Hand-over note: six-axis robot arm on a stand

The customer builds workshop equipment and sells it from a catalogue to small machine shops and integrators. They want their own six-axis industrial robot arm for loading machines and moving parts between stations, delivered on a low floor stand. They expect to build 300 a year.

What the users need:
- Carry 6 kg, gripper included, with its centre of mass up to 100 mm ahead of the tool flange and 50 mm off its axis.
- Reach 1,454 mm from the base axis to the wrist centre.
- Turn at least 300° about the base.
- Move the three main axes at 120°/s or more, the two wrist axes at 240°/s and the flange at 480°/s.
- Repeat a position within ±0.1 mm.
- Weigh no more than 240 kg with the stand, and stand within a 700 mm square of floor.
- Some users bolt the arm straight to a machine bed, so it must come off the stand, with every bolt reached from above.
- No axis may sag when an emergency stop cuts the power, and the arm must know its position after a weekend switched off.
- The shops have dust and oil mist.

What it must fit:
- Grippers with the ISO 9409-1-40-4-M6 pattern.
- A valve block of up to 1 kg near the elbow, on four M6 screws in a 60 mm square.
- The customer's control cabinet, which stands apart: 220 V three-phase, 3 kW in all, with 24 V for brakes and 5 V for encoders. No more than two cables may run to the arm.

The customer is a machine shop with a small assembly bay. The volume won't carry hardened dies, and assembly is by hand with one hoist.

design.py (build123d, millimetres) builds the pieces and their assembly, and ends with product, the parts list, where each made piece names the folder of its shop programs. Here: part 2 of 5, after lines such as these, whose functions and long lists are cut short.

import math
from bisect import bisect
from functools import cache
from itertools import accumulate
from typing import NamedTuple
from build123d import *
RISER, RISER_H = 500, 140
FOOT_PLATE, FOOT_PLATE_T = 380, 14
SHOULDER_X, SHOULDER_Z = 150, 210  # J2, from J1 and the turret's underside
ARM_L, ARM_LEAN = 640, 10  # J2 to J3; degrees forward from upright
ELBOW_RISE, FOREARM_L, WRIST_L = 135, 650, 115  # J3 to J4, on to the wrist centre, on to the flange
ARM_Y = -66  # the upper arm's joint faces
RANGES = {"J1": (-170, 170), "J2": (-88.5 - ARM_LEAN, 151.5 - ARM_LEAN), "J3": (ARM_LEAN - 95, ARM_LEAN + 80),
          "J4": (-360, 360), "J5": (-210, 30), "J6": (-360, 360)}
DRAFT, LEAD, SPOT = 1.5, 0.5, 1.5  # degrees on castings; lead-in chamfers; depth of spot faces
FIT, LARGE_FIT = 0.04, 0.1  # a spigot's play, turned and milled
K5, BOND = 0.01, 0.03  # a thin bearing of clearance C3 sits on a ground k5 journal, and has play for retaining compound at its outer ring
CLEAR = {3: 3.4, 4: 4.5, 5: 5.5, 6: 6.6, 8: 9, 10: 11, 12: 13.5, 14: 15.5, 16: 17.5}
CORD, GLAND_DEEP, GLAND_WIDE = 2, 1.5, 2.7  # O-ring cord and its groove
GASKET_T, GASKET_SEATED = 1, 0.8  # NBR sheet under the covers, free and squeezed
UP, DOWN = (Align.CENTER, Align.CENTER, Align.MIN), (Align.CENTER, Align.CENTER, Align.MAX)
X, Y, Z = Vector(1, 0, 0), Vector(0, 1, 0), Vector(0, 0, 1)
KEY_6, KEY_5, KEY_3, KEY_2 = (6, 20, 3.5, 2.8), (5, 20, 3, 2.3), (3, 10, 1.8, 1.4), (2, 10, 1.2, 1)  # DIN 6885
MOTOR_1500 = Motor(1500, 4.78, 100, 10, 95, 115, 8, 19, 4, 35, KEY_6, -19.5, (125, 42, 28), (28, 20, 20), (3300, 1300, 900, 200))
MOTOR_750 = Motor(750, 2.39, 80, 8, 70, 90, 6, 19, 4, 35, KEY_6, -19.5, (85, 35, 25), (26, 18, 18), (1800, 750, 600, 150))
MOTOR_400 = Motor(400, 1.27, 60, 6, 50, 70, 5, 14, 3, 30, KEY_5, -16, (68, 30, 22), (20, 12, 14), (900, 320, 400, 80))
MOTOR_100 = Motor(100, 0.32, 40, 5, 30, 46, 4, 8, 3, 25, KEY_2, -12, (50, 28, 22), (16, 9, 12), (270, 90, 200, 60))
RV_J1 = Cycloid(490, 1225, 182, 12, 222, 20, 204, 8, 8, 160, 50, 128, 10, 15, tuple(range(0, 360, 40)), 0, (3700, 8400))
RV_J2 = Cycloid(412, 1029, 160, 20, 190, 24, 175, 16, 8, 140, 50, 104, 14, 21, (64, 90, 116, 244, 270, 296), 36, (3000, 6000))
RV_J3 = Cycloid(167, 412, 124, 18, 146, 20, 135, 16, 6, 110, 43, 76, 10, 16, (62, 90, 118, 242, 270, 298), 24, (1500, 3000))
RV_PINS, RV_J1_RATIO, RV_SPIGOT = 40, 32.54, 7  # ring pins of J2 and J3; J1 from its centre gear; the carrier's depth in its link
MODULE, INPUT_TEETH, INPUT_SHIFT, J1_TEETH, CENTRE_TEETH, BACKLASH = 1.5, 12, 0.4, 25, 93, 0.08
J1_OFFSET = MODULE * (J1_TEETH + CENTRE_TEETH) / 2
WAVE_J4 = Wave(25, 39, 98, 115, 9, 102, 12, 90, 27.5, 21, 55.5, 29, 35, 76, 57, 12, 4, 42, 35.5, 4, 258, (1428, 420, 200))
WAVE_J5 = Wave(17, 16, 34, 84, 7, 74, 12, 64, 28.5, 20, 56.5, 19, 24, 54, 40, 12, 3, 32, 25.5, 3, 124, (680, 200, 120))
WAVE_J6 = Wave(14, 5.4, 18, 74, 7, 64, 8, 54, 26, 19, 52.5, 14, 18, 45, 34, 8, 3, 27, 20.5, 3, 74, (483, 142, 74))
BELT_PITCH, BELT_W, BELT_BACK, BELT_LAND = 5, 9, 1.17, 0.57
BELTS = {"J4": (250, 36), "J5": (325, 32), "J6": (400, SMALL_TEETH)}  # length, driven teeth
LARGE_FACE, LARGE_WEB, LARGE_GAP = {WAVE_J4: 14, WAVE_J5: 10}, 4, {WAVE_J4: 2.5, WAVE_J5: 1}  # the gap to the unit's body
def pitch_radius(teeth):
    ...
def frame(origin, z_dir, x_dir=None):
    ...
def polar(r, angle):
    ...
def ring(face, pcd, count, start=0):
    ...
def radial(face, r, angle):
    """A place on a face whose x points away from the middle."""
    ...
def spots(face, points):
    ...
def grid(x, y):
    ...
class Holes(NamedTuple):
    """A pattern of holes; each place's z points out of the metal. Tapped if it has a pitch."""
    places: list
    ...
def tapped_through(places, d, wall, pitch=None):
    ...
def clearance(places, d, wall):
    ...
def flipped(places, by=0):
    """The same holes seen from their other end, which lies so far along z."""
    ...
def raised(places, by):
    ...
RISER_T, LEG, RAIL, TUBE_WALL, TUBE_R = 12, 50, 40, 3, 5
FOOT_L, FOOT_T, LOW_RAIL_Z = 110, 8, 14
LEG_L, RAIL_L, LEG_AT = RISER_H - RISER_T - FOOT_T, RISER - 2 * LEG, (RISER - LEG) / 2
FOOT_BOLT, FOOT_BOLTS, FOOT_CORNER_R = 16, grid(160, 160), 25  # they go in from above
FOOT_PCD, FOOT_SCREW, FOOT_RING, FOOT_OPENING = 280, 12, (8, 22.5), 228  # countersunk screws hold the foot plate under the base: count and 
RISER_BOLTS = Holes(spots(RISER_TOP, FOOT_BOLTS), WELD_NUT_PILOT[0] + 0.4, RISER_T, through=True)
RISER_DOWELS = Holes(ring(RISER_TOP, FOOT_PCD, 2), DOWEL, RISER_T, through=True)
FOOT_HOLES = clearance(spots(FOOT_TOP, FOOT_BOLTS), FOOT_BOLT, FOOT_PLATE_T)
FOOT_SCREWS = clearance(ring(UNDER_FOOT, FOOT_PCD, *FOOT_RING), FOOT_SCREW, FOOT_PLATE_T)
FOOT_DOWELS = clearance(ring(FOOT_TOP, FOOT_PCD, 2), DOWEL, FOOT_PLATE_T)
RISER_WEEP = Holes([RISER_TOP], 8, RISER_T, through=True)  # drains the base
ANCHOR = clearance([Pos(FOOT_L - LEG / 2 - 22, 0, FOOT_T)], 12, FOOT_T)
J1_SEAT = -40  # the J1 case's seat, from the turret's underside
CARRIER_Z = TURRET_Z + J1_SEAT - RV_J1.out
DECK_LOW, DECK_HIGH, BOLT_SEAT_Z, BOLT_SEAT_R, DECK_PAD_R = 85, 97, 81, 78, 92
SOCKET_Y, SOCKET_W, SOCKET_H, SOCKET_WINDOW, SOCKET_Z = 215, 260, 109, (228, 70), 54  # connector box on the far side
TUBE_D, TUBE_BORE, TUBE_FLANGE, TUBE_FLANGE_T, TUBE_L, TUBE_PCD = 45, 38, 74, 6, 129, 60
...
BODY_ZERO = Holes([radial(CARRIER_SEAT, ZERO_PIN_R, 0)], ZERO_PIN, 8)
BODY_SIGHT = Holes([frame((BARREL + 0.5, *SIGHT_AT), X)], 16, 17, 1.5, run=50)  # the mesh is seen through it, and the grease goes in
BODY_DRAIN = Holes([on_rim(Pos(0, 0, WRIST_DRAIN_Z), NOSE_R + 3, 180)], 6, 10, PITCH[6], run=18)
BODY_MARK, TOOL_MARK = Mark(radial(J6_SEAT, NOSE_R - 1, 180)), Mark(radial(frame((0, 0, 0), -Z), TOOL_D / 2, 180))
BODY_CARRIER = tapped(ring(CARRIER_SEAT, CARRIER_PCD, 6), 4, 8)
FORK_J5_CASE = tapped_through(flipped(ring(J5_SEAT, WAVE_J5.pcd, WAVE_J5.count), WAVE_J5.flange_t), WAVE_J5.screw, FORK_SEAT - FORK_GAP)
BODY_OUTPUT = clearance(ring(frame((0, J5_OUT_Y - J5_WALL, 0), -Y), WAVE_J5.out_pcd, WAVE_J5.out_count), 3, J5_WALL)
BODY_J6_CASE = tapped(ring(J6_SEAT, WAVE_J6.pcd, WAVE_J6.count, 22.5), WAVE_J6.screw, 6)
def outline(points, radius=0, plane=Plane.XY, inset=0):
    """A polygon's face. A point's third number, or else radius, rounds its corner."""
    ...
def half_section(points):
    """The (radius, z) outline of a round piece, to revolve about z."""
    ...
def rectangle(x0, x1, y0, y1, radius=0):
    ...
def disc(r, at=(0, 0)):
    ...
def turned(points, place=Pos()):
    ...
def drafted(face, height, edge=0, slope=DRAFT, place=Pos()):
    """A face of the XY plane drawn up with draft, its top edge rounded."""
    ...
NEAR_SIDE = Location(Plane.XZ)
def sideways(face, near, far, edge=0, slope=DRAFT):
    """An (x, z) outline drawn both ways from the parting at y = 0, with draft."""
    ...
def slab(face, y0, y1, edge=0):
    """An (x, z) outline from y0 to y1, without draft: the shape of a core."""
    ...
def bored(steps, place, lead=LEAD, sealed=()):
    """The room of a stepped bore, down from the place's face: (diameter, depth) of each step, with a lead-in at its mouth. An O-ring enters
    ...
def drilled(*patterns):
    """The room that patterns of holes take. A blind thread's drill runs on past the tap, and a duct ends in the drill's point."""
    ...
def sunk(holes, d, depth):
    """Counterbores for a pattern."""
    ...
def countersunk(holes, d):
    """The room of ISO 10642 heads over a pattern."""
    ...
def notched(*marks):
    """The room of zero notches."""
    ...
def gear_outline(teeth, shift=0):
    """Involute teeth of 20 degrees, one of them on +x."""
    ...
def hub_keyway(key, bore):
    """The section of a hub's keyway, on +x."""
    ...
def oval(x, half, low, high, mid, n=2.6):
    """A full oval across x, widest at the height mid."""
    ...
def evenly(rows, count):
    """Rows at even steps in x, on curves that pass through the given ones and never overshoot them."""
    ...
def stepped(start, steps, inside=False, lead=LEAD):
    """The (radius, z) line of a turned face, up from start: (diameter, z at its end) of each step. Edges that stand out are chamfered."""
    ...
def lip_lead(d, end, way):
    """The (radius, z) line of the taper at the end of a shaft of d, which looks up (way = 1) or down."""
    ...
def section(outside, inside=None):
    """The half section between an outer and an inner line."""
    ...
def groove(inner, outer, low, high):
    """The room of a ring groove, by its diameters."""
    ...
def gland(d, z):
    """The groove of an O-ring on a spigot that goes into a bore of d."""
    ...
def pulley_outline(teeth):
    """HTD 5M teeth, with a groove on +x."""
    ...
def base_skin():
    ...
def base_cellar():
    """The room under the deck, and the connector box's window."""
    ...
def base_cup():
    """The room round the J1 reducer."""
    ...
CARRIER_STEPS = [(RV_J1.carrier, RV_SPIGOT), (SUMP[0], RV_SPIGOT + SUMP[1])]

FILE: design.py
def make_base():
    with BuildPart() as base:
        add(base_skin())
        add([base_cellar(), base_cup()], mode=Mode.SUBTRACT)
        add(bored(CARRIER_STEPS, Pos(0, 0, CARRIER_Z + RV_SPIGOT), sealed=[0]), mode=Mode.SUBTRACT)
        add(bored([(TUBE_D, CARRIER_Z - BOLT_SEAT_Z)], UNDER_DECK, sealed=[0]), mode=Mode.SUBTRACT)
        add(drilled(BASE_SCREWS, BASE_DOWELS, BASE_CARRIER, BASE_TUBE, BASE_CLAMP, BASE_EARTH, BASE_PLATE, BASE_HOLDS, BASE_WEEPS, BASE_DRAIN), mode=Mode.SUBTRACT)
        add([*drilled(BASE_SUMP, BASE_RINGS), *notched(BASE_MARK)], mode=Mode.SUBTRACT)
        with BuildSketch(Plane(BASE_LINK_DOWEL.places[0])):
            SlotOverall(*DOWEL_SLOT)
        extrude(amount=-BASE_LINK_DOWEL.depth, mode=Mode.SUBTRACT)
    return base.part


def cheek_x(z):
    """The sloping rear wall of the cheek that carries J2."""
    return CHEEK_FOOT[0] + (z - CHEEK_FOOT[1]) * (CHEEK_TOP[0] - CHEEK_FOOT[0]) / (CHEEK_TOP[1] - CHEEK_FOOT[1])


def cheek_outline(inset=0):
    """Side view of the cheek: a wall behind, the J2 barrel above, and a throat down to the disc's front."""
    on_barrel = lambda angle: Vector(SHOULDER_X, SHOULDER_Z) + Vector(*polar(BARREL_R + 2, angle))
    top, chin = on_barrel(128), on_barrel(-52)
    corner = Vector(*polar(1, 38)) * -((top.X - cheek_x(top.Y)) / (math.cos(math.radians(38)) - math.sin(math.radians(38)) * (cheek_x(1) - cheek_x(0)))) + top
    throat = chin - Vector(*polar(1, 38)) * ((chin.X - TURRET_R + 2) / math.cos(math.radians(38)))
    with BuildSketch() as sketch:
        with BuildLine():
            FilletPolyline(chin, throat, (TURRET_R - 2, 4), radius=45)
            Polyline((TURRET_R - 2, 4), (cheek_x(4), 4), (cheek_x(TURRET_H), TURRET_H))
            FilletPolyline((cheek_x(TURRET_H), TURRET_H), corner, top, radius=24)
            ThreePointArc(top, on_barrel(38), chin)
        make_face()
        fillet(sketch.vertices().group_by(Axis.Y)[0], 14)
        if inset:
            offset(amount=-inset)
    return sketch.face()


def block_outline(inset=0, top=TURRET_H + 20):
    """Side view of the turret's middle, which ends round the conduit's boss and lets the arm swing past."""
    front = PORT_AT[0] + PORT_R + 8
    return outline([(-140, -20), (front, -20), (front, PORT_AT[1] + 16, 24), (front - top + PORT_AT[1] + 16, top), (-140, top)], 12, inset=inset)


def relief_floor(stop):
    return ARM_Y + stop.height + LUG_PLAY


def stop_relief(stop, start, end):
    """The room about a joint's axis in which the arm's lug swings from one angle to the other; the buffers meet its two ends."""
    left, middle = 180 - (end - start) / 2 - stop.half - stop.overrun, (start + end) / 2 + 180  # half the angle of the wedge that is left
    apex = Vector(polar(stop.buffer / math.sin(math.radians(left)), middle))
    with BuildSketch() as sketch:
        Circle(stop.relief)
        add(outline([tuple(apex + Vector(p))[:2] for p in ((0, 0), *[polar(2 * stop.relief, middle + k * left) for k in (-1, 0, 1)])]), mode=Mode.SUBTRACT)
        fillet(sketch.vertices(), 3)
    return drafted(sketch.face(), relief_floor(stop) - ARM_Y, 2, DRAFT, NEAR_SIDE * Pos(0, 0, -ARM_Y)).mirror(Plane.XZ.offset(-ARM_Y))


J2_SWING = (90 - ARM_LEAN - RANGES["J2"][1], 90 - ARM_LEAN - RANGES["J2"][0])
J3_SWING = (270 - ARM_LEAN + RANGES["J3"][0], 270 - ARM_LEAN + RANGES["J3"][1])


def turret_skin():
    with BuildPart() as skin:
        with BuildPart() as flats:  # what the flats leave of the drum
            add(sideways(block_outline(), TURRET_NEAR, TURRET_FAR, 8))
            add(sideways(rectangle(-200, TURRET_STEP + 3, -30, 140), 180, 180))
            fillet(flats.edges(Select.NEW).filter_by(Axis.Z, tolerance=5), 6)
            add(sideways(rectangle(-190, 190, -30, TURRET_DISC + 3), 180, 180))
            fillet(flats.edges(Select.NEW).filter_by_position(Axis.Z, 0, TURRET_H).filter_by_position(Axis.X, TURRET_STEP - 8, TURRET_R), 4)
        add(turned([(0, 0), (TURRET_R, 0), (TURRET_R - 1, TURRET_DISC), (TURRET_TOP_R, TURRET_H, TURRET_EDGE), (0, TURRET_H)]), mode=Mode.INTERSECT)
        with BuildPart():  # the cheek, which flares out of the disc
            add(sideways(cheek_outline(), CHEEK_NEAR, TURRET_FAR, 8))
            add(turned([(0, 0), (TURRET_R - 4, 0), (TURRET_R - 4, 64, 70), (300, 170), (300, 340), (0, 340)]), mode=Mode.INTERSECT)
        add(drafted(disc(PORT_R + 1.5, PORT_AT), -PORT_Y - 100, 4, 2, NEAR_SIDE * Pos(0, 0, 100)))
        add(turned([(0, 5), (HUB_PROFILE[0][0], 5), *HUB_PROFILE[1:], (0, J1_SEAT)]))
        with BuildPart():  # pad of the eye bolts
            add(sideways(rectangle(SHOULDER_X - EYE_PAD[0] / 2, SHOULDER_X + EYE_PAD[0] / 2, EYE_AT[2] - 40, EYE_AT[2] + 10), EYE_PAD[1] / 2 - EYE_AT[1], EYE_PAD[1] / 2 + EYE_AT[1], 3))
            split(bisect_by=Plane(EYE_FACE), keep=Keep.BOTTOM)
        add(stop_relief(J2_STOP, *J2_SWING).moved(Pos(SHOULDER_X, 0, SHOULDER_Z)), mode=Mode.SUBTRACT)
    return skin.part


def hood_plan(inset=0):
    """The hood's outline on the turret: round behind, stepped on the near side, running on to the front."""
    r = HOOD_EDGE + 8
    with BuildSketch() as sketch:
        add(outline([(-200, -HOOD_NEAR), (HOOD_CREASE + 6, -HOOD_NEAR, r), (HOOD_CREASE + 6, 0), (-200, 0)]))
        add(rectangle(-200, 100, -HOOD_WAIST, HOOD_FAR))
        Circle(HOOD_R, mode=Mode.INTERSECT)
        fillet(sketch.vertices().filter_by(lambda v: v.X < -100 and abs(v.Y) > HOOD_WAIST + 1), 30)
        fillet(sketch.vertices().sort_by_distance((HOOD_CREASE + 3, -HOOD_WAIST, 0))[0], 4)
        if inset:
            offset(amount=-inset)
    return sketch.face()


def turret_room():
    """The room of the J1 motor and the harness, open at the top."""
    wall = TURRET_WALL
    with BuildPart() as room:
        with BuildPart():
            add(slab(block_outline(wall + 2), wall - TURRET_NEAR, TURRET_FAR - wall, 5))
            add(slab(rectangle(-200, TURRET_STEP - wall - 3, 0, 140), -170, 170))
        add(turned([(0, TURRET_FLOOR), (TURRET_R - wall, TURRET_FLOOR, 6), (TURRET_TOP_R - wall, TURRET_H - wall - 3, 8), (0, TURRET_H - wall - 3)]), mode=Mode.INTERSECT)
        with BuildPart():  # the hollow under the J2 barrel
            add(slab(cheek_outline(wall + 2), wall - CHEEK_NEAR + 2, TURRET_FAR - wall))
            add(turned([(0, TURRET_FLOOR + 4), (TURRET_R - wall - 5, TURRET_FLOOR + 4), (TURRET_R - wall - 5, 110), (0, 200)]), mode=Mode.INTERSECT)
            add(slab(disc(BARREL_R, (SHOULDER_X, SHOULDER_Z)), -RISER, RISER), mode=Mode.SUBTRACT)
            add(slab(disc(J2_STOP.relief + wall, (SHOULDER_X, SHOULDER_Z)), ARM_Y, relief_floor(J2_STOP) + wall), mode=Mode.SUBTRACT)
        with BuildPart():  # the opening under the hood
            extrude(hood_plan(HOOD_WALL).moved(Pos(0, 0, TURRET_H - 25)), 35, dir=Z)
            add(turned([(0, 0), (TURRET_TOP_R - wall - 1, 0), (TURRET_TOP_R - wall - 1, 200), (0, 200)]), mode=Mode.INTERSECT)
            split(bisect_by=Plane.YZ.offset(CHEEK_FOOT[0] - 8), keep=Keep.BOTTOM)
        with BuildSketch():  # pad of the motor mount, the tube's seal and the grease ports
            with Locations((-J1_OFFSET, 0)):
                Circle(MOUNTS[MOTOR_750][0] / 2 + 2)
            Circle(60)
        extrude(amount=TURRET_PAD, mode=Mode.SUBTRACT)
        add(slab(disc(PORT_ROOM_R, PORT_AT), PORT_Y + PORT_WALL, -90, 4))  # inside the conduit's boss
    return room.part


def reducer_steps(rv):
    """The stepped bore that takes a J2 or J3 reducer and its motor mount, from the near face."""
    seat = OUTPUT_Y + rv.out + CHEEK_NEAR
    return [(rv.flange + 3, seat), (rv.pilot, CAVITY_Y + CHEEK_NEAR), (MOUNT_SPIGOT, MOUNT_Y + CHEEK_NEAR)]


J1_STEPS = [(RV_J1.pilot + LARGE_FIT - FIT, CHAMBER_LOW - J1_SEAT), (CHAMBER_D, CHAMBER_TOP - J1_SEAT), (CENTRE_BEARING[1] + BOND, CENTRE_BEARING_Z + CENTRE_BEARING[2] - J1_SEAT),
            (CENTRE_BEARING[1] - 5, TUBE_SEAL_Z - J1_SEAT), (TUBE_SEAL[1], TUBE_SEAL_Z + TUBE_SEAL[2] - J1_SEAT), (TUBE_HOLE, TURRET_PAD - J1_SEAT)]
MOUNT_STEPS = [(MOUNT_SPIGOT, MOUNT_SPIGOT_L + 1)]  # from the motor's side
J1_MOTOR_STEPS = [*MOUNT_STEPS, (PINION_POCKET, TURRET_PAD - CHAMBER_LOW + 1)]


def motor_pocket():
    return turned([(0, 0), (MOTOR_POCKET_R - 2, 0, 6), (MOTOR_POCKET_R + 1, TURRET_FAR - MOUNT_Y + 1), (0, TURRET_FAR - MOUNT_Y + 1)], J2_MOUNT)


def make_turret():
    with BuildPart() as turret:
        add(turret_skin())
        add([turret_room(), motor_pocket()], mode=Mode.SUBTRACT)
        add(bored(J1_STEPS, frame((0, 0, J1_SEAT), -Z), sealed=[0]), mode=Mode.SUBTRACT)
        add(bored(J1_MOTOR_STEPS, J1_MOUNT, sealed=[0]), mode=Mode.SUBTRACT)
        add(bored(reducer_steps(RV_J2), J2_FACE, sealed=[1]), mode=Mode.SUBTRACT)
        add(bored(MOUNT_STEPS, J2_MOUNT, sealed=[0]), mode=Mode.SUBTRACT)
        add(bored([(PIN_SEAT[0], PIN_DEPTH)], PIN_AT), mode=Mode.SUBTRACT)
        add([*drilled(PIN_SPOT, LEDGE_SPOT), *notched(TURRET_J1_MARK, TURRET_J2_MARK)], mode=Mode.SUBTRACT)
        add(bored([(PORT_D, PORT_WALL)], TURRET_PORT), mode=Mode.SUBTRACT)
        add(drilled(TURRET_J1_CASE, TURRET_J1_MOUNT, TURRET_J2_CASE, TURRET_J2_MOUNT, TURRET_HOOD, TURRET_ELBOW), mode=Mode.SUBTRACT)
        add(drilled(TURRET_PIN, TURRET_LEDGE, TURRET_EYES, TURRET_GREASE, TURRET_INLET, TURRET_CLAMPS, TURRET_GLAND), mode=Mode.SUBTRACT)
    return turret.part


def hood_skin(wall=0):
    """The hood from its seat up, clear of the cheek and of the J2 buffers; with wall, the room inside."""
    low, high = HOOD_HEIGHTS
    roof = Plane((-HOOD_R, 0, low), z_dir=(low - high, 0, HOOD_R + CHEEK_TOP[0])).offset(-wall)
    front = Plane((CHEEK_FOOT[0] - HOOD_GAP, 0, 0), z_dir=(1, 0, cheek_x(0) - cheek_x(1))).offset(-wall)
    with BuildPart() as skin:
        add(drafted(hood_plan(wall), 170))
        split(bisect_by=roof, keep=Keep.BOTTOM)
        fillet(skin.faces().filter_by(roof)[0].edges().filter_by(lambda e: e.center().X < 90), HOOD_EDGE - wall)
        split(bisect_by=front, keep=Keep.BOTTOM)
        add(slab(disc(J2_STOP.relief + 1 + wall, (SHOULDER_X, SHOULDER_Z - TURRET_H)), -2 * HOOD_NEAR, relief_floor(J2_STOP) + wall, 2 + wall), mode=Mode.SUBTRACT)
    return skin.part


def hood_ears():
    ear = rectangle(-HOOD_EAR, HOOD_EAR, -HOOD_EAR - 1.5, HOOD_EAR + 1.5, HOOD_EAR - 3)
    return [ear.moved(Pos(x, y - math.copysign(1.5, y))) for x, y in HOOD_SCREWS]


def hood_with_ears():
    with BuildPart() as skin:
        add(hood_skin())
        add([drafted(ear, HOOD_EAR_T + SPOT, 1, 2) for ear in hood_ears()])
        fillet(skin.edges(Select.NEW).filter_by_position(Axis.Z, 1, 2 * HOOD_EAR_T), 2)
    return skin.part


HOOD_HOLES = clearance(spots(Pos(0, 0, HOOD_EAR_T), HOOD_SCREWS), 5, HOOD_EAR_T)
HOOD_SPOTS = Holes(raised(HOOD_HOLES.places, SPOT), 12, SPOT)


def make_turret_hood():
    with BuildPart() as hood:
        add(hood_with_ears())
        add(hood_skin(HOOD_WALL), mode=Mode.SUBTRACT)
        add(drilled(HOOD_HOLES, HOOD_SPOTS), mode=Mode.SUBTRACT)
    return hood.part


def arm_outline(inset=0):
    """Two hubs, joined by hollow arcs that touch both."""
    (a, b), w = ARM_HUBS, ARM_WAIST
    r = 3000
    for _ in range(30):
        r *= (ARM_L / sum(math.sqrt((h - w) * (2 * r + h + w)) for h in ARM_HUBS)) ** 2
    centre = Vector(math.sqrt((a - w) * (2 * r + a + w)), r + w)
    p, q = centre.normalized() * (a - inset), Vector(ARM_L, 0) + (centre - Vector(ARM_L, 0)).normalized() * (b - inset)
    with BuildSketch() as sketch:
        with BuildLine():
            ThreePointArc(p, (inset - a, 0), (p.X, -p.Y))
            ThreePointArc((p.X, -p.Y), (centre.X, inset - w), (q.X, -q.Y))
            ThreePointArc((q.X, -q.Y), (ARM_L + b - inset, 0), q)
            ThreePointArc(q, (centre.X, w - inset), p)
        make_face()
    return sketch.face()


def teardrop(x0, r0, x1, r1):
    """Two circles on the x axis and their tangents."""
    a = math.acos((r0 - r1) / (x1 - x0))
    c, s, way = math.cos(a), math.sin(a), math.copysign(1, x1 - x0)
    with BuildSketch() as sketch:
        with BuildLine():
            ThreePointArc((x0 + r0 * c, r0 * s), (x0 - way * r0, 0), (x0 + r0 * c, -r0 * s))
            Line((x0 + r0 * c, -r0 * s), (x1 + r1 * c, -r1 * s))
            ThreePointArc((x1 + r1 * c, -r1 * s), (x1 + way * r1, 0), (x1 + r1 * c, r1 * s))
            Line((x1 + r1 * c, r1 * s), (x0 + r0 * c, r0 * s))
        make_face()
    return sketch.face()

def arm_pockets():
    """A teardrop at each end: deep over the bolts, shallow where the conduit's fitting stands."""
    rooms, flare = [], math.tan(math.radians(3))
    for hub, tip, r in ((0, ARM_PORT_X, POCKET_R[0]), (ARM_L, ARM_L - ARM_PORT_X, POCKET_R[1])):
        grow = (100 - PORT_PAD) * flare
        shallow = drafted(teardrop(hub, r + 2 + grow, tip, POCKET_TIP_R + grow), 100 - PORT_PAD, 0, 3).mirror(Plane.XY.offset(50))
        rooms += [shallow, turned([(0, POCKET_FLOOR), (r - 1, POCKET_FLOOR, 3), (r + 0.5, PORT_PAD + 4), (0, PORT_PAD + 4)], Pos(hub, 0))]
    return rooms


def stop_lug(stop):
    """A ring's sector that stands on the arm's back."""
    inner, outer = stop.radius - stop.height / 2, stop.radius + stop.height / 2
    with BuildSketch() as sketch:
        Circle(outer)
        Circle(inner, mode=Mode.SUBTRACT)
        add(outline([(0, 0), polar(2 * outer, -stop.half), polar(2 * outer, stop.half)]), mode=Mode.INTERSECT)
        fillet(sketch.vertices(), 3)
    return drafted(sketch.face(), LUG_ROOT + stop.height, place=LUGS[stop])


def arm_skin():
    with BuildPart() as skin:
        add(drafted(arm_outline(), ARM_T - ARM_PARTING, ARM_EDGE, 2, Pos(0, 0, ARM_PARTING)))
        add(drafted(arm_outline(), ARM_PARTING - ARM_BACK, ARM_BACK_EDGE, 2).mirror(Plane.XY.offset(ARM_PARTING / 2)))
        add(Solid.make_loft([oval(x, half, SPINE_MID - 20, crest - 0.5, SPINE_MID) for x, half, crest in evenly(SPINE, 30)]))
        add([stop_lug(stop) for stop in LUGS])
        fillet(skin.edges(Select.NEW), 2)
        for hub, r in zip((0, ARM_L), ARM_HUBS):  # joint faces
            add(drafted(disc(r - 10, (hub, 0)), 6, 0, 10).mirror(Plane.XY.offset(3)))
        add(arm_pockets(), mode=Mode.SUBTRACT)
        fillet(skin.edges().filter_by_position(Axis.Z, PORT_PAD - 0.1, PORT_PAD + 0.1).filter_by(lambda e: e.is_closed), POCKET_EDGE)  # the step in each pocket
    return skin.part


def arm_room():
    low, high = ARM_ROOM_Z
    with BuildPart() as room:
        with BuildSketch(Plane.XY.offset(low)) as plan:
            add(arm_outline(ARM_WALL + 1))
            for hub, r in ((0, ARM_ROOM[0]), (ARM_L, ARM_L - ARM_ROOM[1])):
                add(disc(r, (hub, 0)), mode=Mode.SUBTRACT)
            add(rectangle(ARM_ROOM[0] - 30, ARM_ROOM[1] + 20, -100, 100), mode=Mode.INTERSECT)
        extrude(amount=high - low)
        with BuildPart():  # up under the shoulders and the spine, between the pockets
            extrude(arm_outline(ARM_WALL + 1.5).moved(Pos(0, 0, low + 5)), ARM_T - ARM_WALL - low - 5, dir=Z)
            fillet(faces().sort_by(Axis.Z)[-1].edges(), ARM_EDGE - ARM_WALL)
            add(Solid.make_loft([oval(x, half - ARM_WALL - 1, SPINE_MID - 14, crest - ARM_WALL - 1, SPINE_MID - 1) for x, half, crest in evenly(SPINE, 30) if ARM_PORT_X < x < ARM_L - ARM_PORT_X]))
            extrude(rectangle(SPINE_ROOM_X, ARM_L - SPINE_ROOM_X, -100, 100), 2 * ARM_T, mode=Mode.INTERSECT)
            with Locations(*ARM_PORTS):
                Cylinder(POCKET_TIP_R + POCKET_WALL, 2 * ARM_T, mode=Mode.SUBTRACT)
        with Locations(*spots(Pos(HAND_MID, 0, low + 2), HAND_HOLES)):
            Cylinder(HAND_HOLE / 2, low + 12, align=DOWN)
        with Locations(*[p * Pos(0, 0, -20) for p in ARM_ELBOWS.places]):  # bosses under the fittings' screws
            Cylinder(7, 15, align=UP, mode=Mode.SUBTRACT)
        with Locations(*ARM_EARTH.places, *ARM_CLAMP.places):
            Cylinder(ARM_BOSS_R, 30, align=DOWN, mode=Mode.SUBTRACT)
    return room.part


def arm_cover_outline(play=0):
    x, y = HAND_PITCH + HAND_HOLE / 2 + ARM_COVER_LAP + play, HAND_HOLE / 2 + ARM_COVER_LAP + play
    return rectangle(-x, x, -y, y, 14 + play)


INPUT_RELIEF = (16, RV_SPIGOT + 5)  # room for the head of the input gear's screw


def make_upper_arm():
    with BuildPart() as arm:
        add(arm_skin())
        add(arm_room(), mode=Mode.SUBTRACT)
        for joint, rv in zip(ARM_JOINTS, (RV_J2, RV_J3)):
            add(bored([(rv.carrier, RV_SPIGOT), INPUT_RELIEF], joint, sealed=[0]), mode=Mode.SUBTRACT)
        extrude(arm_cover_outline(0.5).moved(Pos(HAND_MID, 0)), ARM_REBATE, mode=Mode.SUBTRACT)
        add([bored([(PORT_D, PORT_PAD - ARM_ROOM_Z[1])], port) for port in ARM_PORTS], mode=Mode.SUBTRACT)
        add([*drilled(*ARM_BOLTS, ARM_DOWELS, ARM_OUTLETS, ARM_EARTH, ARM_CLAMP, ARM_ELBOWS, *ARM_BUFFERS, ARM_COVER), *notched(*ARM_MARKS)], mode=Mode.SUBTRACT)
        add(drilled(*ARM_RINGS), mode=Mode.SUBTRACT)
    return arm.part


ALONG_J4 = frame((0, 0, ELBOW_RISE), X)


def web_outline(inset=0):
    """Side view of the J3 hub and the web that joins it to the box."""
    top = ELBOW_RISE - BOX_HALF + 22
    with BuildSketch() as sketch:
        with BuildLine():
            Polyline(polar(J3_HUB_R, 155), (WEB_TOP[0] + 10, top), (WEB_TOP[1] + 2, top), polar(J3_HUB_R, -22))
            ThreePointArc(polar(J3_HUB_R, -22), (0, -J3_HUB_R), polar(J3_HUB_R, 155))
        make_face()
        if inset:
            offset(amount=-inset)
    return sketch.face()


def elbow_skin():
    with BuildPart() as skin:
        add(sideways(rectangle(-130, 170, ELBOW_RISE - BOX_HALF, BOX_TOP, 14), BOX_NEAR, BOX_FAR, BOX_EDGE))
        add(turned([(0, BOX_REAR), (NECK_CONE[0][1] + 6, BOX_REAR), (NECK_CONE[0][1] + 6, NECK_CONE[0][0] - 6), (NECK_R - 1, NECK_CONE[1][0] + 1), (0, NECK_CONE[1][0] + 1)], ALONG_J4), mode=Mode.INTERSECT)
        add(drafted(disc(BOSS_R + 2, (0, ELBOW_RISE)), -BOSS_Y - 55, 5, 5, NEAR_SIDE * Pos(0, 0, 55)))  # the conduit's boss
        fillet(skin.edges(Select.NEW), 5)
        add(turned([(0, 100), (NECK_R - 8, 100), (NECK_R + 0.6, 118), (NECK_R, NECK_X, 1.5), (0, NECK_X)], ALONG_J4))
        add(sideways(web_outline(1), WEB_NEAR, MOUNT_Y - 3, 6))
        add(sideways(disc(J3_HUB_R + 1.5), BOX_NEAR, MOUNT_Y, 3))
        add(drafted(outline(HORNS, 5), BOX_NEAR, 2, place=NEAR_SIDE))
        add(stop_relief(J3_STOP, *J3_SWING), mode=Mode.SUBTRACT)
    return skin.part


def elbow_room():
    wall, floor, front = BOX_WALL, BOX_FLOOR, J4_SEAT_X - J4_WALL
    with BuildPart() as room:
        add(slab(rectangle(-130, front, floor, BOX_ROOF, 8), wall - BOX_NEAR, BOX_FAR - wall, 5))
        add(turned([(0, BOX_REAR - 12), (110, BOX_REAR - 12), (110, NECK_CONE[0][0] - 16), (NECK_R + 6, front), (0, front)], ALONG_J4), mode=Mode.INTERSECT)
        with BuildSketch(Plane(REAR_FACE).offset(-22)):  # lugs of the rear cover's screws
            with Locations(*grid(REAR_SCREWS[0][0] + 11, REAR_SCREWS[0][1] + 11)):
                RectangleRounded(40, 40, 8)
        extrude(amount=50, mode=Mode.SUBTRACT)
        with BuildSketch(Plane.XY.offset(floor - 5)):  # pad of the J4 motor's bracket
            add(rectangle(GUIDE_X - GUIDE_W, J4_MOTOR.position.X - 2, *BRACKET_PAD_Y, 3))
        extrude(amount=BRACKET_Z + GUIDE_H - floor + 5, mode=Mode.SUBTRACT)
        add(slab(disc(BOSS_R - 9, (0, ELBOW_RISE)), BOSS_Y + 14, 0, 5))
        extrude(rectangle(PLUG_RIB_X, PLUG_RIB_X + PLUG_RIB_T, -BOX_NEAR, PLUG_Y + 13, 3), BOX_TOP, dir=Z, mode=Mode.SUBTRACT)
        (x, y), (l, w) = LID_AT, LID_WINDOW
        extrude(rectangle(x - l / 2, x + l / 2, y - w / 2, y + w / 2, 8).moved(Pos(0, 0, BOX_ROOF - 5)), 30)
    return room.part


def lid_outline(play=0):
    return rectangle(-LID_SIZE[0] / 2 - play, LID_SIZE[0] / 2 + play, -LID_SIZE[1] / 2 - play, LID_SIZE[1] / 2 + play, 10 + play)


J4_STEPS = [(J4_RECESS, NECK_X - J4_SEAT_X), (WAVE_J4.body, NECK_X - J4_SEAT_X + J4_WALL + 2)]


def make_elbow_housing():
    with BuildPart() as housing:
        add(elbow_skin())
        add(elbow_room(), mode=Mode.SUBTRACT)
        add(bored(reducer_steps(RV_J3), J3_FACE, sealed=[1]), mode=Mode.SUBTRACT)
        add(bored(MOUNT_STEPS, J3_MOUNT, sealed=[0]), mode=Mode.SUBTRACT)
        add(bored(J4_STEPS, NECK_FACE), mode=Mode.SUBTRACT)
        add(bored([(PORT_D, -BOSS_Y - BOX_NEAR + BOX_WALL)], ELBOW_PORT), mode=Mode.SUBTRACT)
        extrude(lid_outline(0.5).moved(LID_FACE), 10, mode=Mode.SUBTRACT)
        extrude(rectangle(GUIDE_X, J4_MOTOR.position.X, *BRACKET_PAD_Y).moved(Pos(0, 0, BRACKET_Z)), GUIDE_H, dir=Z, mode=Mode.SUBTRACT)
        add(drilled(ELBOW_J3_CASE, ELBOW_J3_MOUNT, ELBOW_J4_CASE, ELBOW_ELBOW, ELBOW_REAR, ELBOW_LID, ELBOW_BRACKET), mode=Mode.SUBTRACT)
        add([*drilled(ELBOW_GLAND, ELBOW_PLUGS, ELBOW_CLAMP, ELBOW_TRUNK, ELBOW_INLET), *notched(ELBOW_J3_MARK, ELBOW_J4_MARK)], mode=Mode.SUBTRACT)
    return housing.part


def rear_cover_outline(inset=0):
    x, y = (BOX_NEAR + BOX_FAR) / 2 - inset, BOX_HALF - 1 - inset
    return rectangle(-x, x, -y, y, 20 - inset)


def rear_cover_skin():
    return drafted(rear_cover_outline(), REAR_COVER_H, 11, 10)


def rear_cover_room():
    with BuildPart() as room:
        add(drafted(rear_cover_outline(REAR_COVER_WALL + 1), REAR_COVER_H - REAR_COVER_WALL, 7, 10))
        for x, y in grid(REAR_SCREWS[0][0] + 11, REAR_SCREWS[0][1] + 11):  # bosses of the screws
            add(drafted(rectangle(-20.5, 20.5, -20.5, 20.5, 9), REAR_COVER_H + 8, 0, 2, Pos(x, y, REAR_COVER_H) * Rot(180, 0, 0)), mode=Mode.SUBTRACT)
    return room.part


REAR_COVER_HOLES = clearance(spots(Pos(0, 0, REAR_COVER_H), REAR_SCREWS), 5, REAR_COVER_H)


def make_rear_cover():
    with BuildPart() as cover:
        add(rear_cover_skin())
        add(rear_cover_room(), mode=Mode.SUBTRACT)
        add(drilled(REAR_COVER_HOLES), mode=Mode.SUBTRACT)
        add(drilled(sunk(REAR_COVER_HOLES, 10, REAR_COVER_H - REAR_COVER_SEAT)), mode=Mode.SUBTRACT)
    return cover.part


def collar_back(r):
    """A point of the collar's back, a flat cone that is square to the screws."""
    return r, FORE_L - COLLAR_T + (r - COLLAR_PCD / 2) * COLLAR_SLOPE


def forearm_profile():
    """Outside of the forearm tube, (radius, z) from the J4 hub to the wrist."""
    return [(J4_HUB_R - LEAD, 0), (J4_HUB_R, LEAD), (J4_HUB_R, FORE_FLANGE_T + 2, 4), (FORE_R, FORE_FLANGE_T + FORE_FLARE - 4, 30),
            collar_back(FORE_R), collar_back(COLLAR_R), (COLLAR_R, FORE_L - LEAD), (COLLAR_R - LEAD, FORE_L)]


def make_forearm_tube():
    with BuildPart() as tube:
        revolve(half_section([(FORE_BORE / 2, 0), *forearm_profile(), (FORE_BORE / 2, FORE_L)]), Axis.Z)
        add([bored([(FORE_SPIGOT, FORE_SPIGOT_L + 1)], end) for end in (frame((0, 0, 0), -Z), Pos(0, 0, FORE_L))], mode=Mode.SUBTRACT)
        add(drilled(FORE_REAR, FORE_FRONT, *FORE_DOWELS), mode=Mode.SUBTRACT)
    return tube.part


def keyhole(rear, half, r, corner, blend):
    """A band along -x that ends in a circle about the origin."""
    with BuildSketch() as sketch:
        Circle(r)
        add(outline([(rear, -half, corner), (0, -half), (0, half), (rear, half, corner)]))
        fillet(sketch.vertices().filter_by(lambda v: abs(abs(v.Y) - half) < 0.01 and abs(math.hypot(v.X, v.Y) - r) < 0.01), blend)
    return sketch.face()


ALONG_FOREARM = frame((0, 0, 0), X)


def fork_skin():
    rear = WRIST_REAR - FORE_SPIGOT_L
    with BuildPart() as skin:
        add(sideways(keyhole(-250, FORK_HALF, FORK_R, 10, 120), FORK_NEAR, FORK_FAR))
        add(turned([(0, WRIST_REAR + 2), (COLLAR_R - 2, WRIST_REAR + 2), (COLLAR_R - 2, WRIST_REAR + 10), (96, COVER_REAR + 6), (96, 80), (0, 80)], ALONG_FOREARM), mode=Mode.INTERSECT)
        add(turned([(0, rear), (COLLAR_R, rear), (COLLAR_R, WRIST_REAR + 36, 20), (FORK_HALF - 5, WRIST_REAR + 70), (0, WRIST_REAR + 70)], ALONG_FOREARM))
    return skin.part


def fork_gap():
    (x0, z0), (x1, z1) = THROAT
    return slab(outline([(x0, -z0, 30), (x1, -z1), (x1, -z1 - 20), (80, -z1 - 20), (80, z1 + 20), (x1, z1 + 20), (x1, z1), (x0, z0, 30)]), -FORK_GAP, FORK_GAP)


def bay_outline(inset=0):
    return keyhole(BAY_REAR + inset, BAY_HALF - inset, BAY_R - inset, 9 - inset, 10 + inset)


def near_bay_outline(inset=0):
    return rectangle(BAY_REAR + inset, NEAR_BAY_END - inset, inset - BAY_HALF, BAY_HALF - inset, 9 - inset)


def plug_notch(motor, y0, y1, sizes=PLUG_NOTCH):
    behind, ahead, top = sizes
    return slab(rectangle(motor.position.X + behind, motor.position.X + ahead, 0, top, 3), y0, y1)


def fork_room():
    """The motor bay, its windows to both sides, and the way to the forearm tube."""
    half, near, far = FORK_HALF - 8, J6_MOTOR.position.Y, J5_MOTOR.position.Y
    with BuildPart() as room:
        add(slab(outline([(BAY_REAR - 16, -half), (BAY_FRONT - 13, -half), (BAY_FRONT, -20), (BAY_FRONT, 20), (BAY_FRONT - 13, half), (BAY_REAR - 16, half)], 8), near + LEDGE_T, far - LEDGE_T, 4))
        add(slab(rectangle(BAY_REAR + 4, BAY_FRONT - 2, -LEDGE_HALF, LEDGE_HALF, 3), near - 1, far + 1))
        add([plug_notch(J6_MOTOR, near - 1, 0), plug_notch(J5_MOTOR, near - 1, 0, ENCODER_NOTCH), plug_notch(J5_MOTOR, 0, far + 1)])
        add(turned([(0, WRIST_REAR - 20), (WRIST_BORE / 2, WRIST_REAR - 20), (WRIST_BORE / 2, BAY_REAR - 6), (0, BAY_REAR - 6)], ALONG_FOREARM))
        with BuildSketch(Plane(FORK_CLAMP.places[0])):  # lug of the harness clamp
            with Locations((0, CLAMP_LUG[0] / 2)):
                SlotCenterToCenter(CLAMP_LUG[0], CLAMP_LUG[0], rotation=90)
        extrude(amount=-CLAMP_LUG[1], mode=Mode.SUBTRACT)
    return room.part


TRUNNION_STEPS = [(WRIST_BEARING[1] + BOND, FORK_NEAR - FORK_GAP)]


def make_wrist_housing():
    with BuildPart() as housing:
        add(fork_skin())
        add([fork_gap(), fork_room(), slab(rectangle(COVER_REAR - 2, 0, -FORK_R, FORK_R), -FORK_FAR, -FORK_NEAR)], mode=Mode.SUBTRACT)
        add([slab(near_bay_outline(), -FORK_NEAR, -FORK_SEAT), slab(bay_outline(), J5_MOTOR.position.Y, FORK_FAR), slab(disc(BAY_R - 0.5), FORK_SEAT, FORK_FAR)], mode=Mode.SUBTRACT)
        add([bored(TRUNNION_STEPS, COVER_FACES[0]), bored([(WAVE_J5.body, FORK_SEAT - FORK_GAP)], frame((0, FORK_SEAT, 0), Y))], mode=Mode.SUBTRACT)
        r = (FORE_SPIGOT - LARGE_FIT) / 2
        add(turned([(r, 0), (70, 0), (70, FORE_SPIGOT_L), (r - LEAD, FORE_SPIGOT_L), (r, FORE_SPIGOT_L - LEAD)], WRIST_REAR_FACE), mode=Mode.SUBTRACT)
        add(drilled(FORK_TUBE, *FORK_COVERS, *FORK_PLATES.values(), FORK_J5_CASE, FORK_DOWEL, FORK_CLAMP, FORK_ZERO), mode=Mode.SUBTRACT)
    return housing.part


def cover_hump(inset=0):
    r, half = COVER_HUMP
    return drafted(keyhole(COVER_REAR + 5 + inset, half - inset, r - inset, 24 - inset, 50 + inset), COVER_H - inset, 9 - inset, 7)


def wrist_cover_outline():
    return keyhole(COVER_REAR, FORK_HALF - COVER_INSET, FORK_R - COVER_INSET, 12, 120)


def wrist_cover_skin():
    with BuildPart() as skin:
        add(drafted(wrist_cover_outline(), COVER_T + SPOT, 1, 2))
        add(cover_hump())
        fillet(skin.edges(Select.NEW).filter_by_position(Axis.Z, 1, COVER_H), 2)
    return skin.part


WRIST_COVER_HOLES = clearance(spots(Pos(0, 0, COVER_T), COVER_SCREWS), 4, COVER_T)
WRIST_COVER_SPOTS = Holes(raised(WRIST_COVER_HOLES.places, SPOT), 8, SPOT)


def make_wrist_cover():
    with BuildPart() as cover:
        add(wrist_cover_skin())
        add(cover_hump(COVER_WALL), mode=Mode.SUBTRACT)
        add(drilled(WRIST_COVER_HOLES, WRIST_COVER_SPOTS), mode=Mode.SUBTRACT)
    return cover.part


def barrel_pocket(start, end):
    """Drawn in from the barrel's near face, as far as the web."""
    inner, outer = BARREL_POCKET
    with BuildSketch() as sketch:
        SlotArc(Edge.make_circle((inner + outer) / 2, start_angle=start, end_angle=end), outer - inner)
    return drafted(sketch.face(), BARREL_HALF - BARREL_WEB / 2, 3, 3, NEAR_SIDE * Pos(0, 0, -BARREL_HALF)).mirror(Plane.XZ)


def wrist_body_skin():
    near, far = BARREL_ARCS
    with BuildPart() as skin:
        add(turned([(0, -20), (NOSE_R + 6, -20), (NOSE_R + 1, -60, 40), (NOSE_R, NOSE_Z, 1), (0, NOSE_Z)]))
        Box(4 * BARREL, 2 * BARREL_HALF, 4 * BARREL, mode=Mode.INTERSECT)  # flats on the nose, where the fork passes
        add(sideways(disc(BARREL + 0.5), BARREL_HALF, BARREL_HALF, 4))
        add([barrel_pocket(*near), barrel_pocket(*far).mirror(Plane.XZ)], mode=Mode.SUBTRACT)
    return skin.part


def gear_pass():
    return turned([(0, 0), (GEAR_PASS / 2, 0), (GEAR_PASS / 2, NOSE_Z), (0, NOSE_Z)])


# Two crossing bores shroud the mitre gears. 75 cm3 of semi-fluid grease (NLGI 00) fill two thirds of them, and the teeth dip in it in every pose.
WRIST_STEPS = [(CARRIER_PILOT, BARREL_HALF + J5_OUT_Y - J5_WALL)]
NOSE_STEPS = [(NOSE_GLAND, GLAND_DEEP), (WAVE_J6.body, -NOSE_Z - 43)]
J5_OUTPUT_FACE, J5_GROOVES = frame((0, J5_OUT_Y, 0), Y), [(d - FIT, d - FIT + 2 * GLAND_WIDE) for d in J5_RINGS]
OUTPUT_RECESS = WAVE_J5.body + 2


def output_spigot(wave):
    """(radius, height) of the ring that centres a piece in a strain wave unit's output, clear of its shaft."""
    outer, inner = wave.shaft / 2 + 2.5 - FIT / 2, wave.shaft / 2 + 0.75
    return [(outer, 0), (outer, OUTPUT_SPIGOT), (inner, OUTPUT_SPIGOT), (inner, -OUTPUT_RELIEF)]


def make_wrist_body():
    with BuildPart() as body:
        add(wrist_body_skin())
        add(bored(WRIST_STEPS, CARRIER_SEAT, sealed=[0]), mode=Mode.SUBTRACT)
        add(gear_pass(), mode=Mode.SUBTRACT)
        add(bored(NOSE_STEPS, J6_SEAT, lead=0), mode=Mode.SUBTRACT)
        add(turned([(0, 10), (OUTPUT_RECESS / 2, 10), (OUTPUT_RECESS / 2, 0), *output_spigot(WAVE_J5), (0, -OUTPUT_RELIEF)], J5_OUTPUT_FACE), mode=Mode.SUBTRACT)
        add([groove(inner, outer, -GLAND_DEEP, 0).moved(J5_OUTPUT_FACE) for inner, outer in J5_GROOVES], mode=Mode.SUBTRACT)
        add([*drilled(BODY_OUTPUT, BODY_CARRIER, BODY_J6_CASE, BODY_SIGHT, BODY_DRAIN, BODY_ZERO), *notched(BODY_MARK)], mode=Mode.SUBTRACT)
    return body.part


# ================================================================ welded riser
def box_tube(size, length):
    with BuildPart() as tube:
        with BuildSketch():
            RectangleRounded(size, size, TUBE_R)
            RectangleRounded(size - 2 * TUBE_WALL, size - 2 * TUBE_WALL, TUBE_R - TUBE_WALL, mode=Mode.SUBTRACT)
        extrude(amount=length)
    return tube.part


def make_riser_leg():
    return box_tube(LEG, LEG_L)


def make_riser_rail():
    return box_tube(RAIL, RAIL_L)


def make_riser_plate():
    with BuildPart() as plate:
        with BuildSketch():
            RectangleRounded(RISER, RISER, TUBE_R)
        extrude(amount=RISER_T)
        add(drilled(RISER_BOLTS, RISER_DOWELS, RISER_WEEP), mode=Mode.SUBTRACT)
    return plate.part


def make_riser_foot():
    with BuildPart() as foot:
        extrude(rectangle(-LEG / 2, FOOT_L - LEG / 2, -LEG / 2, LEG / 2, TUBE_R), FOOT_T, dir=Z)
        add(drilled(ANCHOR), mode=Mode.SUBTRACT)
    return foot.part


# ================================================================ sheet pieces
def make_foot_plate():
    """Stays on the base, and is the flange by which the robot is bolted down from above. Its screws draw it flat against the base's machined foot."""
    with BuildPart() as plate:
        with BuildSketch():
            RectangleRounded(FOOT_PLATE, FOOT_PLATE, FOOT_CORNER_R)
            Circle(FOOT_OPENING / 2, mode=Mode.SUBTRACT)
        extrude(amount=FOOT_PLATE_T)
        add(drilled(FOOT_HOLES, FOOT_SCREWS, FOOT_DOWELS), mode=Mode.SUBTRACT)
        add(countersunk(FOOT_SCREWS, FOOT_SCREW), mode=Mode.SUBTRACT)
    return plate.part

PLATE_HOLES = clearance(spots(PLATE_TOP, PLATE_SCREWS), 5, PLATE_T)
ARM_COVER_HOLES = clearance(spots(Pos(0, 0, ARM_COVER_T), ARM_COVER_SCREWS), 4, ARM_COVER_T)
LID_HOLES = clearance(spots(Pos(0, 0, LID_T), LID_SCREWS), 4, LID_T)
BRACKET_THREADS = tapped_through(ring(Pos(), MOTOR_400.pcd, 4, 45), MOTOR_400.screw, BRACKET_T)
MOTOR_PLATE_THREADS = tapped_through(ring(Pos(), MOTOR_100.pcd, 4, 45), MOTOR_100.screw, MOTOR_PLATE_T)  # a pair for each way up
PILOT_HOLE, BRACKET_HOLE = MOTOR_100.pilot + 0.2, MOTOR_400.pilot + 0.2
BRACKET_DROP = ELBOW_RISE - BRACKET_Z


def make_connector_plate():
    with BuildPart() as plate:
        with BuildSketch():
            RectangleRounded(*PLATE_SIZE, 6)
            with Locations(INLET_AT):
                RectangleRounded(*INLET_CUT, 2, mode=Mode.SUBTRACT)
            with Locations(RECEPTACLE_AT):
                Circle(RECEPTACLE_D / 2, mode=Mode.SUBTRACT)
        extrude(amount=PLATE_T)
        add(drilled(PLATE_HOLES, PLATE_INLET, PLATE_FLANGE, PLATE_CELL, PLATE_STANDOFFS), mode=Mode.SUBTRACT)
    return plate.part


def make_battery_board():
    with BuildPart() as board:
        with BuildSketch():
            RectangleRounded(*BOARD_SIZE, 2)
            with Locations(*BOARD_HOLES):
                Circle(1.6, mode=Mode.SUBTRACT)
        extrude(amount=BOARD_T)
    return board.part


def make_arm_cover():
    with BuildPart() as cover:
        extrude(arm_cover_outline(), ARM_COVER_T, dir=Z)
        add(drilled(ARM_COVER_HOLES), mode=Mode.SUBTRACT)
    return cover.part


def make_elbow_lid():
    """Closes the belt's window, and is the pad for a wire feeder or valves; it is bedded on liquid gasket."""
    with BuildPart() as lid:
        extrude(lid_outline(), LID_T, dir=Z)
        add(drilled(LID_HOLES, LID_PAD), mode=Mode.SUBTRACT)
        add(countersunk(LID_HOLES, 4), mode=Mode.SUBTRACT)
    return lid.part


def make_motor_plate():
    """Lies under z = 0, the face of a wrist motor; its slots tension the belt."""
    with BuildPart() as plate:
        with BuildSketch():
            RectangleRounded(*MOTOR_PLATE, 5)
            Circle(PILOT_HOLE / 2, mode=Mode.SUBTRACT)
            with Locations(*MOTOR_PLATE_SLOTS):
                SlotCenterToCenter(SLOT_L, CLEAR[4], mode=Mode.SUBTRACT)
        extrude(amount=-MOTOR_PLATE_T)
        add(drilled(MOTOR_PLATE_THREADS), mode=Mode.SUBTRACT)
    return plate.part


def bracket_upright():
    """The bracket's face round the J4 motor, down to its bend, clear of the cables on the J4 axis."""
    bend, half = 2 * BRACKET_T - BRACKET_DROP, MOTOR_400.square / 2
    x0, x1 = -BRACKET_Y[1], -BRACKET_Y[0]
    return [(x0, bend), (x0, -half - 1), (-half - 1, -half - 1, 3), (-half - 1, half + 1, 3), (half + 1, half + 1, 3), (half + 1, -8, 4), (x1, bend + 6, 4), (x1, bend)]


def make_j4_bracket():
    """In the J4 motor's frame: the upright lies under z = 0, and the foot runs back under the motor."""
    t, (x1, x0) = BRACKET_T, [-y for y in BRACKET_Y]
    with BuildPart() as bracket:
        extrude(outline(bracket_upright()), t, dir=-Z)
        with BuildSketch(Plane.YZ.offset(x0)):  # the bend, of radius t
            with Locations((2 * t - BRACKET_DROP, t)):
                Circle(2 * t)
                Circle(t, mode=Mode.SUBTRACT)
                Rectangle(2 * t, 2 * t, align=Align.MAX, mode=Mode.INTERSECT)
        extrude(amount=x1 - x0)
        with BuildSketch(Plane.XZ.offset(BRACKET_DROP - t)):
            add(outline([(x0, t), (x1, t), (x1, BRACKET_FOOT, 4), (x0, BRACKET_FOOT, 4)]))
            with Locations(*[(-y, -x) for x, y in BRACKET_SLOTS]):
                SlotCenterToCenter(SLOT_L, CLEAR[5], mode=Mode.SUBTRACT)
        extrude(amount=t)
        Cylinder(BRACKET_HOLE / 2, t, align=DOWN, mode=Mode.SUBTRACT)
        add(drilled(BRACKET_THREADS), mode=Mode.SUBTRACT)
    return bracket.part


def gasket(outside, window, screws, d):
    """A frame of rubber sheet, with holes for the screws of its cover."""
    with BuildPart() as sheet:
        with BuildSketch():
            add(outside)
            add(window, mode=Mode.SUBTRACT)
            with Locations(*screws):
                Circle(CLEAR[d] / 2, mode=Mode.SUBTRACT)
        extrude(amount=GASKET_T)
    return sheet.part


def make_plate_gasket():
    (x, y), (w, h) = PLATE_SIZE, SOCKET_WINDOW
    return gasket(rectangle(-x / 2, x / 2, -y / 2, y / 2, 6), rectangle(-w / 2, w / 2, -h / 2, h / 2, 5), PLATE_SCREWS, 5)


def make_hood_gasket():
    behind = lambda inset: rectangle(-200, CHEEK_FOOT[0] - HOOD_GAP - inset, -100, 100)
    return gasket([hood_plan() & behind(0), *hood_ears()], hood_plan(HOOD_WALL + 1) & behind(HOOD_WALL + 2), HOOD_SCREWS, 5)


def make_arm_gasket():
    return gasket(arm_cover_outline(), [disc(HAND_HOLE / 2, at) for at in HAND_HOLES], ARM_COVER_SCREWS, 4)


def make_rear_gasket():
    lugs = [rectangle(x - 20, x + 20, y - 20, y + 20, 8) for x, y in grid(REAR_SCREWS[0][0] + 11, REAR_SCREWS[0][1] + 11)]
    return gasket(rear_cover_outline(), rear_cover_outline(BOX_WALL) - lugs, REAR_SCREWS, 5)


def make_wrist_gasket():
    return gasket(wrist_cover_outline(), bay_outline(), COVER_SCREWS, 4)


# ================================================================ turned pieces
TUBE_OUTSIDE = [*stepped(-TUBE_FLANGE_T, [(TUBE_FLANGE, 0), (TUBE_D - FIT, TUBE_L)], lead=1)[:-2], *lip_lead(TUBE_D - FIT, TUBE_L, 1)]
TUBE_INSIDE, TUBE_GLAND_Z = stepped(-TUBE_FLANGE_T, [(TUBE_BORE, TUBE_L)], True), 10
TUBE_HOLES = clearance(flipped(ring(Pos(), TUBE_PCD, 4, 45), -TUBE_FLANGE_T), 5, TUBE_FLANGE_T)


def make_cable_tube():
    """Leads the harness up through J1, and keeps the grease from it."""
    with BuildPart() as tube:
        revolve(section(TUBE_OUTSIDE, TUBE_INSIDE), Axis.Z)
        add([gland(TUBE_D, TUBE_GLAND_Z), *drilled(TUBE_HOLES)], mode=Mode.SUBTRACT)
    return tube.part


PIN_OUTSIDE = stepped(-PIN_L, [(PIN_D, -PIN_SEAT[1]), (PIN_SEAT[0] - FIT, 0), PIN_FLANGE])
PIN_HOLES = clearance(ring(Pos(0, 0, PIN_FLANGE[1]), PIN_PCD, 2), 4, PIN_FLANGE[1])


def make_stop_pin():
    """Bears the J1 drive's peak torque unharmed. Run into at full speed, it bends by about 13 mm, and is then drawn out from above and replaced."""
    with BuildPart() as pin:
        revolve(section(PIN_OUTSIDE), Axis.Z)
        add(drilled(PIN_HOLES), mode=Mode.SUBTRACT)
    return pin.part


LOAD_PLATE_TOP = Pos(0, 0, LOAD_PLATE_T)
LOAD_PLATE_LINES = [stepped(0, [(d, LOAD_PLATE_T)]) for d in LOAD_PLATES]
LOAD_PLATE_BOLTS = [clearance(spots(LOAD_PLATE_TOP, [polar(rv.out_pcd / 2, a) for a in rv.out_angles]), rv.out_screw, LOAD_PLATE_T) for rv in (RV_J2, RV_J3)]
LOAD_PLATE_THREADS = [tapped_through(spots(LOAD_PLATE_TOP, at), 6, LOAD_PLATE_T) for at in ([OUTLETS[0], (CLAMP_X, 0)], [OUTLETS[1]])]  # the vent screw, and the conduit's clamp


def load_plate(k):
    """Spreads the output screws' preload over the arm's hub; it is bedded on liquid gasket."""
    with BuildPart() as plate:
        revolve(section(LOAD_PLATE_LINES[k]), Axis.Z)
        add(drilled(LOAD_PLATE_BOLTS[k], LOAD_PLATE_THREADS[k]), mode=Mode.SUBTRACT)
    return plate.part


def make_j2_load_plate():
    return load_plate(0)


def make_j3_load_plate():
    return load_plate(1)


def mount_lines(motor):
    return (stepped(-MOUNT_SPIGOT_L, [(MOUNT_SPIGOT - FIT, 0), (MOUNTS[motor][0], MOUNT_T)]),
            stepped(-MOUNT_SPIGOT_L, [(MOUNT_BORE, MOTOR_SEAL_Z), (MOTOR_SEAL[1], MOUNT_T - MOUNT_RECESS), (motor.pilot, MOUNT_T)], True))


def mount_holes(motor):
    """Those of the screws that hold the mount, and the threads for the motor."""
    top = Pos(0, 0, MOUNT_T)
    return clearance(ring(top, MOUNTS[motor][1], 4, MOUNT_TURN), 6, MOUNT_T), tapped_through(ring(top, motor.pcd, 4, 45), motor.screw, MOUNT_T)


def weep_slot(motor):
    """The slot's mouth at the seal's bore; it runs outward along x."""
    return radial(Pos(0, 0, MOUNT_T), MOTOR_SEAL[1] / 2 - WEEP, WEEP_ANGLES[motor])


def motor_mount(motor):
    with BuildPart() as mount:
        revolve(section(*mount_lines(motor)), Axis.Z)
        add([gland(MOUNT_SPIGOT, -MOUNT_SPIGOT_L / 2), *drilled(*mount_holes(motor))], mode=Mode.SUBTRACT)
        with Locations(weep_slot(motor)):
            Box(MOUNTS[motor][0] / 2, WEEP, WEEP, align=(Align.MIN, Align.CENTER, Align.MAX), mode=Mode.SUBTRACT)
    return mount.part


def make_motor_mount_80():
    return motor_mount(MOTOR_750)


def make_motor_mount_100():
    return motor_mount(MOTOR_1500)


def tip_diameter(teeth, shift=0):
    return MODULE * (teeth + 2 + 2 * shift)


SLEEVE_BORE = [(CLEAR[END_SCREW] / 2, -SLEEVE_BORE_L), (MOTOR_750.shaft / 2, -SLEEVE_BORE_L), (MOTOR_750.shaft / 2, -LEAD), (MOTOR_750.shaft / 2 + LEAD, 0)]
SLEEVE_END = lip_lead(SLEEVE_D, 0, 1)
PINION_LINES = ([*stepped(-PINION_L, [(tip_diameter(J1_TEETH), GEAR_FACE - PINION_L), (SLEEVE_D, 0)])[:-2], *SLEEVE_END],
                [*stepped(-PINION_L, [(PINION_SINK[0], PINION_SINK[1] - PINION_L)], lead=0), (CLEAR[END_SCREW] / 2, PINION_SINK[1] - PINION_L), *SLEEVE_BORE])
INPUT_TIP = tip_diameter(INPUT_TEETH, INPUT_SHIFT) / 2
INPUT_LINES = ([(INPUT_TIP - LEAD, -INPUT_L), (INPUT_TIP, LEAD - INPUT_L), (INPUT_TIP, GEAR_FACE - INPUT_L), *stepped(GEAR_FACE - INPUT_L, [(STEM_D, -SLEEVE_L)], lead=0), *stepped(-SLEEVE_L, [(SLEEVE_D, 0)])[:-2], *SLEEVE_END],
               [(CLEAR[END_SCREW] / 2, -INPUT_L), *SLEEVE_BORE])


def sleeve_gear(lines, length, teeth, shift=0):
    """A gear on a keyed sleeve, which goes over a motor's shaft up to its shoulder at z = 0 and runs in the lip seal."""
    with BuildPart() as gear:
        revolve(section(*lines), Axis.Z)
        with BuildSketch(Plane.XY.offset(-length)):
            Circle(tip_diameter(teeth, shift) / 2 + 1)
            add(gear_outline(teeth, shift), mode=Mode.SUBTRACT)
        extrude(amount=GEAR_FACE, mode=Mode.SUBTRACT)
        add(groove(MOTOR_750.shaft - 2, SLEEVE_RELIEF[0], -SLEEVE_BORE_L, SLEEVE_RELIEF[1] - SLEEVE_BORE_L), mode=Mode.SUBTRACT)  # the keyway's run-out
        extrude(hub_keyway(KEY_6, MOTOR_750.shaft), SLEEVE_BORE_L - SLEEVE_RELIEF[1], dir=-Z, mode=Mode.SUBTRACT)
    return gear.part


def make_j1_pinion():
    return sleeve_gear(PINION_LINES, PINION_L, J1_TEETH)


def make_input_gear():
    return sleeve_gear(INPUT_LINES, INPUT_L, INPUT_TEETH, INPUT_SHIFT)


def large_pulley_lines(wave, teeth, bore):
    """The pulley is a cap over the input end of a strain wave unit, which lies at z = 0."""
    top = -wave.low - wave.depth - LARGE_GAP[wave]
    low = top - LARGE_FACE[wave]
    heads = [(wave.in_d + 2, -LARGE_WEB)] if low < -LARGE_WEB else []
    return (stepped(low, [(2 * (pitch_radius(teeth) - BELT_LAND), top)], lead=0.3), stepped(low, [*heads, (bore, 0), (wave.in_d, top)], True, 0.3))


def input_holes(wave):
    return clearance(flipped(ring(Pos(), wave.in_pcd, 6), -LARGE_WEB), 3, LARGE_WEB)


def large_pulley(wave, teeth, bore):
    with BuildPart() as pulley:
        revolve(section(*large_pulley_lines(wave, teeth, bore)), Axis.Z)
        extrude(pulley_outline(teeth), LARGE_FACE[wave], both=True, mode=Mode.INTERSECT)
        add(drilled(input_holes(wave)), mode=Mode.SUBTRACT)
    return pulley.part


def make_j4_pulley():
    return large_pulley(WAVE_J4, BELTS["J4"][1], WAVE_J4.bore)


def make_j5_pulley():
    return large_pulley(WAVE_J5, BELTS["J5"][1], 0)


def on_output(wave):
    """The underside of a piece that stands on a strain wave unit's output at z = 0, from the middle outward."""
    return [(r, -h) for r, h in output_spigot(wave)[::-1]]


HUB_TOP = J4_HUB_T + FORE_SPIGOT_L
HUB_OUTSIDE = stepped(-J4_HUB_SKIRT, [(2 * J4_HUB_R, J4_HUB_T), (FORE_SPIGOT - LARGE_FIT, HUB_TOP)])
HUB_SKIRT_R = WAVE_J4.body / 2 + 1
HUB_INSIDE = [(HUB_SKIRT_R, -J4_HUB_SKIRT), (HUB_SKIRT_R, 0), *on_output(WAVE_J4)[::-1], *stepped(OUTPUT_RELIEF, [(LINER_D, HUB_TOP)], True)]
HUB_OUTPUT_SINK, HUB_TUBE_SINK = sunk(HUB_OUTPUT, 8, 5), sunk(HUB_TUBE, 10, 7)


def make_j4_hub():
    with BuildPart() as hub:
        revolve(section(HUB_OUTSIDE, HUB_INSIDE), Axis.Z)
        add([*drilled(HUB_OUTPUT, HUB_TUBE, HUB_LINER, HUB_DOWEL), *notched(HUB_MARK)], mode=Mode.SUBTRACT)
        add(drilled(HUB_OUTPUT_SINK, HUB_TUBE_SINK), mode=Mode.SUBTRACT)
    return hub.part


LINER_LINES = stepped(-LINER_L, [(LINER_D - 0.1, 0), (LINER_FLANGE, LINER_FLANGE_T)], lead=0.4), stepped(-LINER_L, [(LINER_BORE, LINER_FLANGE_T)], True)
LINER_HOLES = clearance(ring(Pos(0, 0, LINER_FLANGE_T), LINER_PCD, 2, 15), 3, LINER_FLANGE_T)


def make_cable_liner():
    """Keeps the wrist's cables off the spinning shaft of J4."""
    with BuildPart() as liner:
        revolve(section(*LINER_LINES), Axis.Z)
        add(drilled(LINER_HOLES), mode=Mode.SUBTRACT)
    return liner.part


# The carrier, the cross shaft and the stub shaft have their origin at the mitre gears' apex.
BEARINGS_HIGH = -MITRE_BACK - SPACER_T
BEARINGS_LOW, JOURNAL_LOW = BEARINGS_HIGH - 2 * SHAFT_BEARING[2], -FORK_GAP - WRIST_BEARING[2]
CARRIER_LOW, CARRIER_NOSE = JOURNAL_LOW - CARRIER_T, CARRIER_PILOT_L - BARREL_HALF
CARRIER_END, CARRIER_GLAND_Z = CARRIER_LOW - SNOUT_L, CARRIER_NOSE - CARRIER_PILOT_L / 2
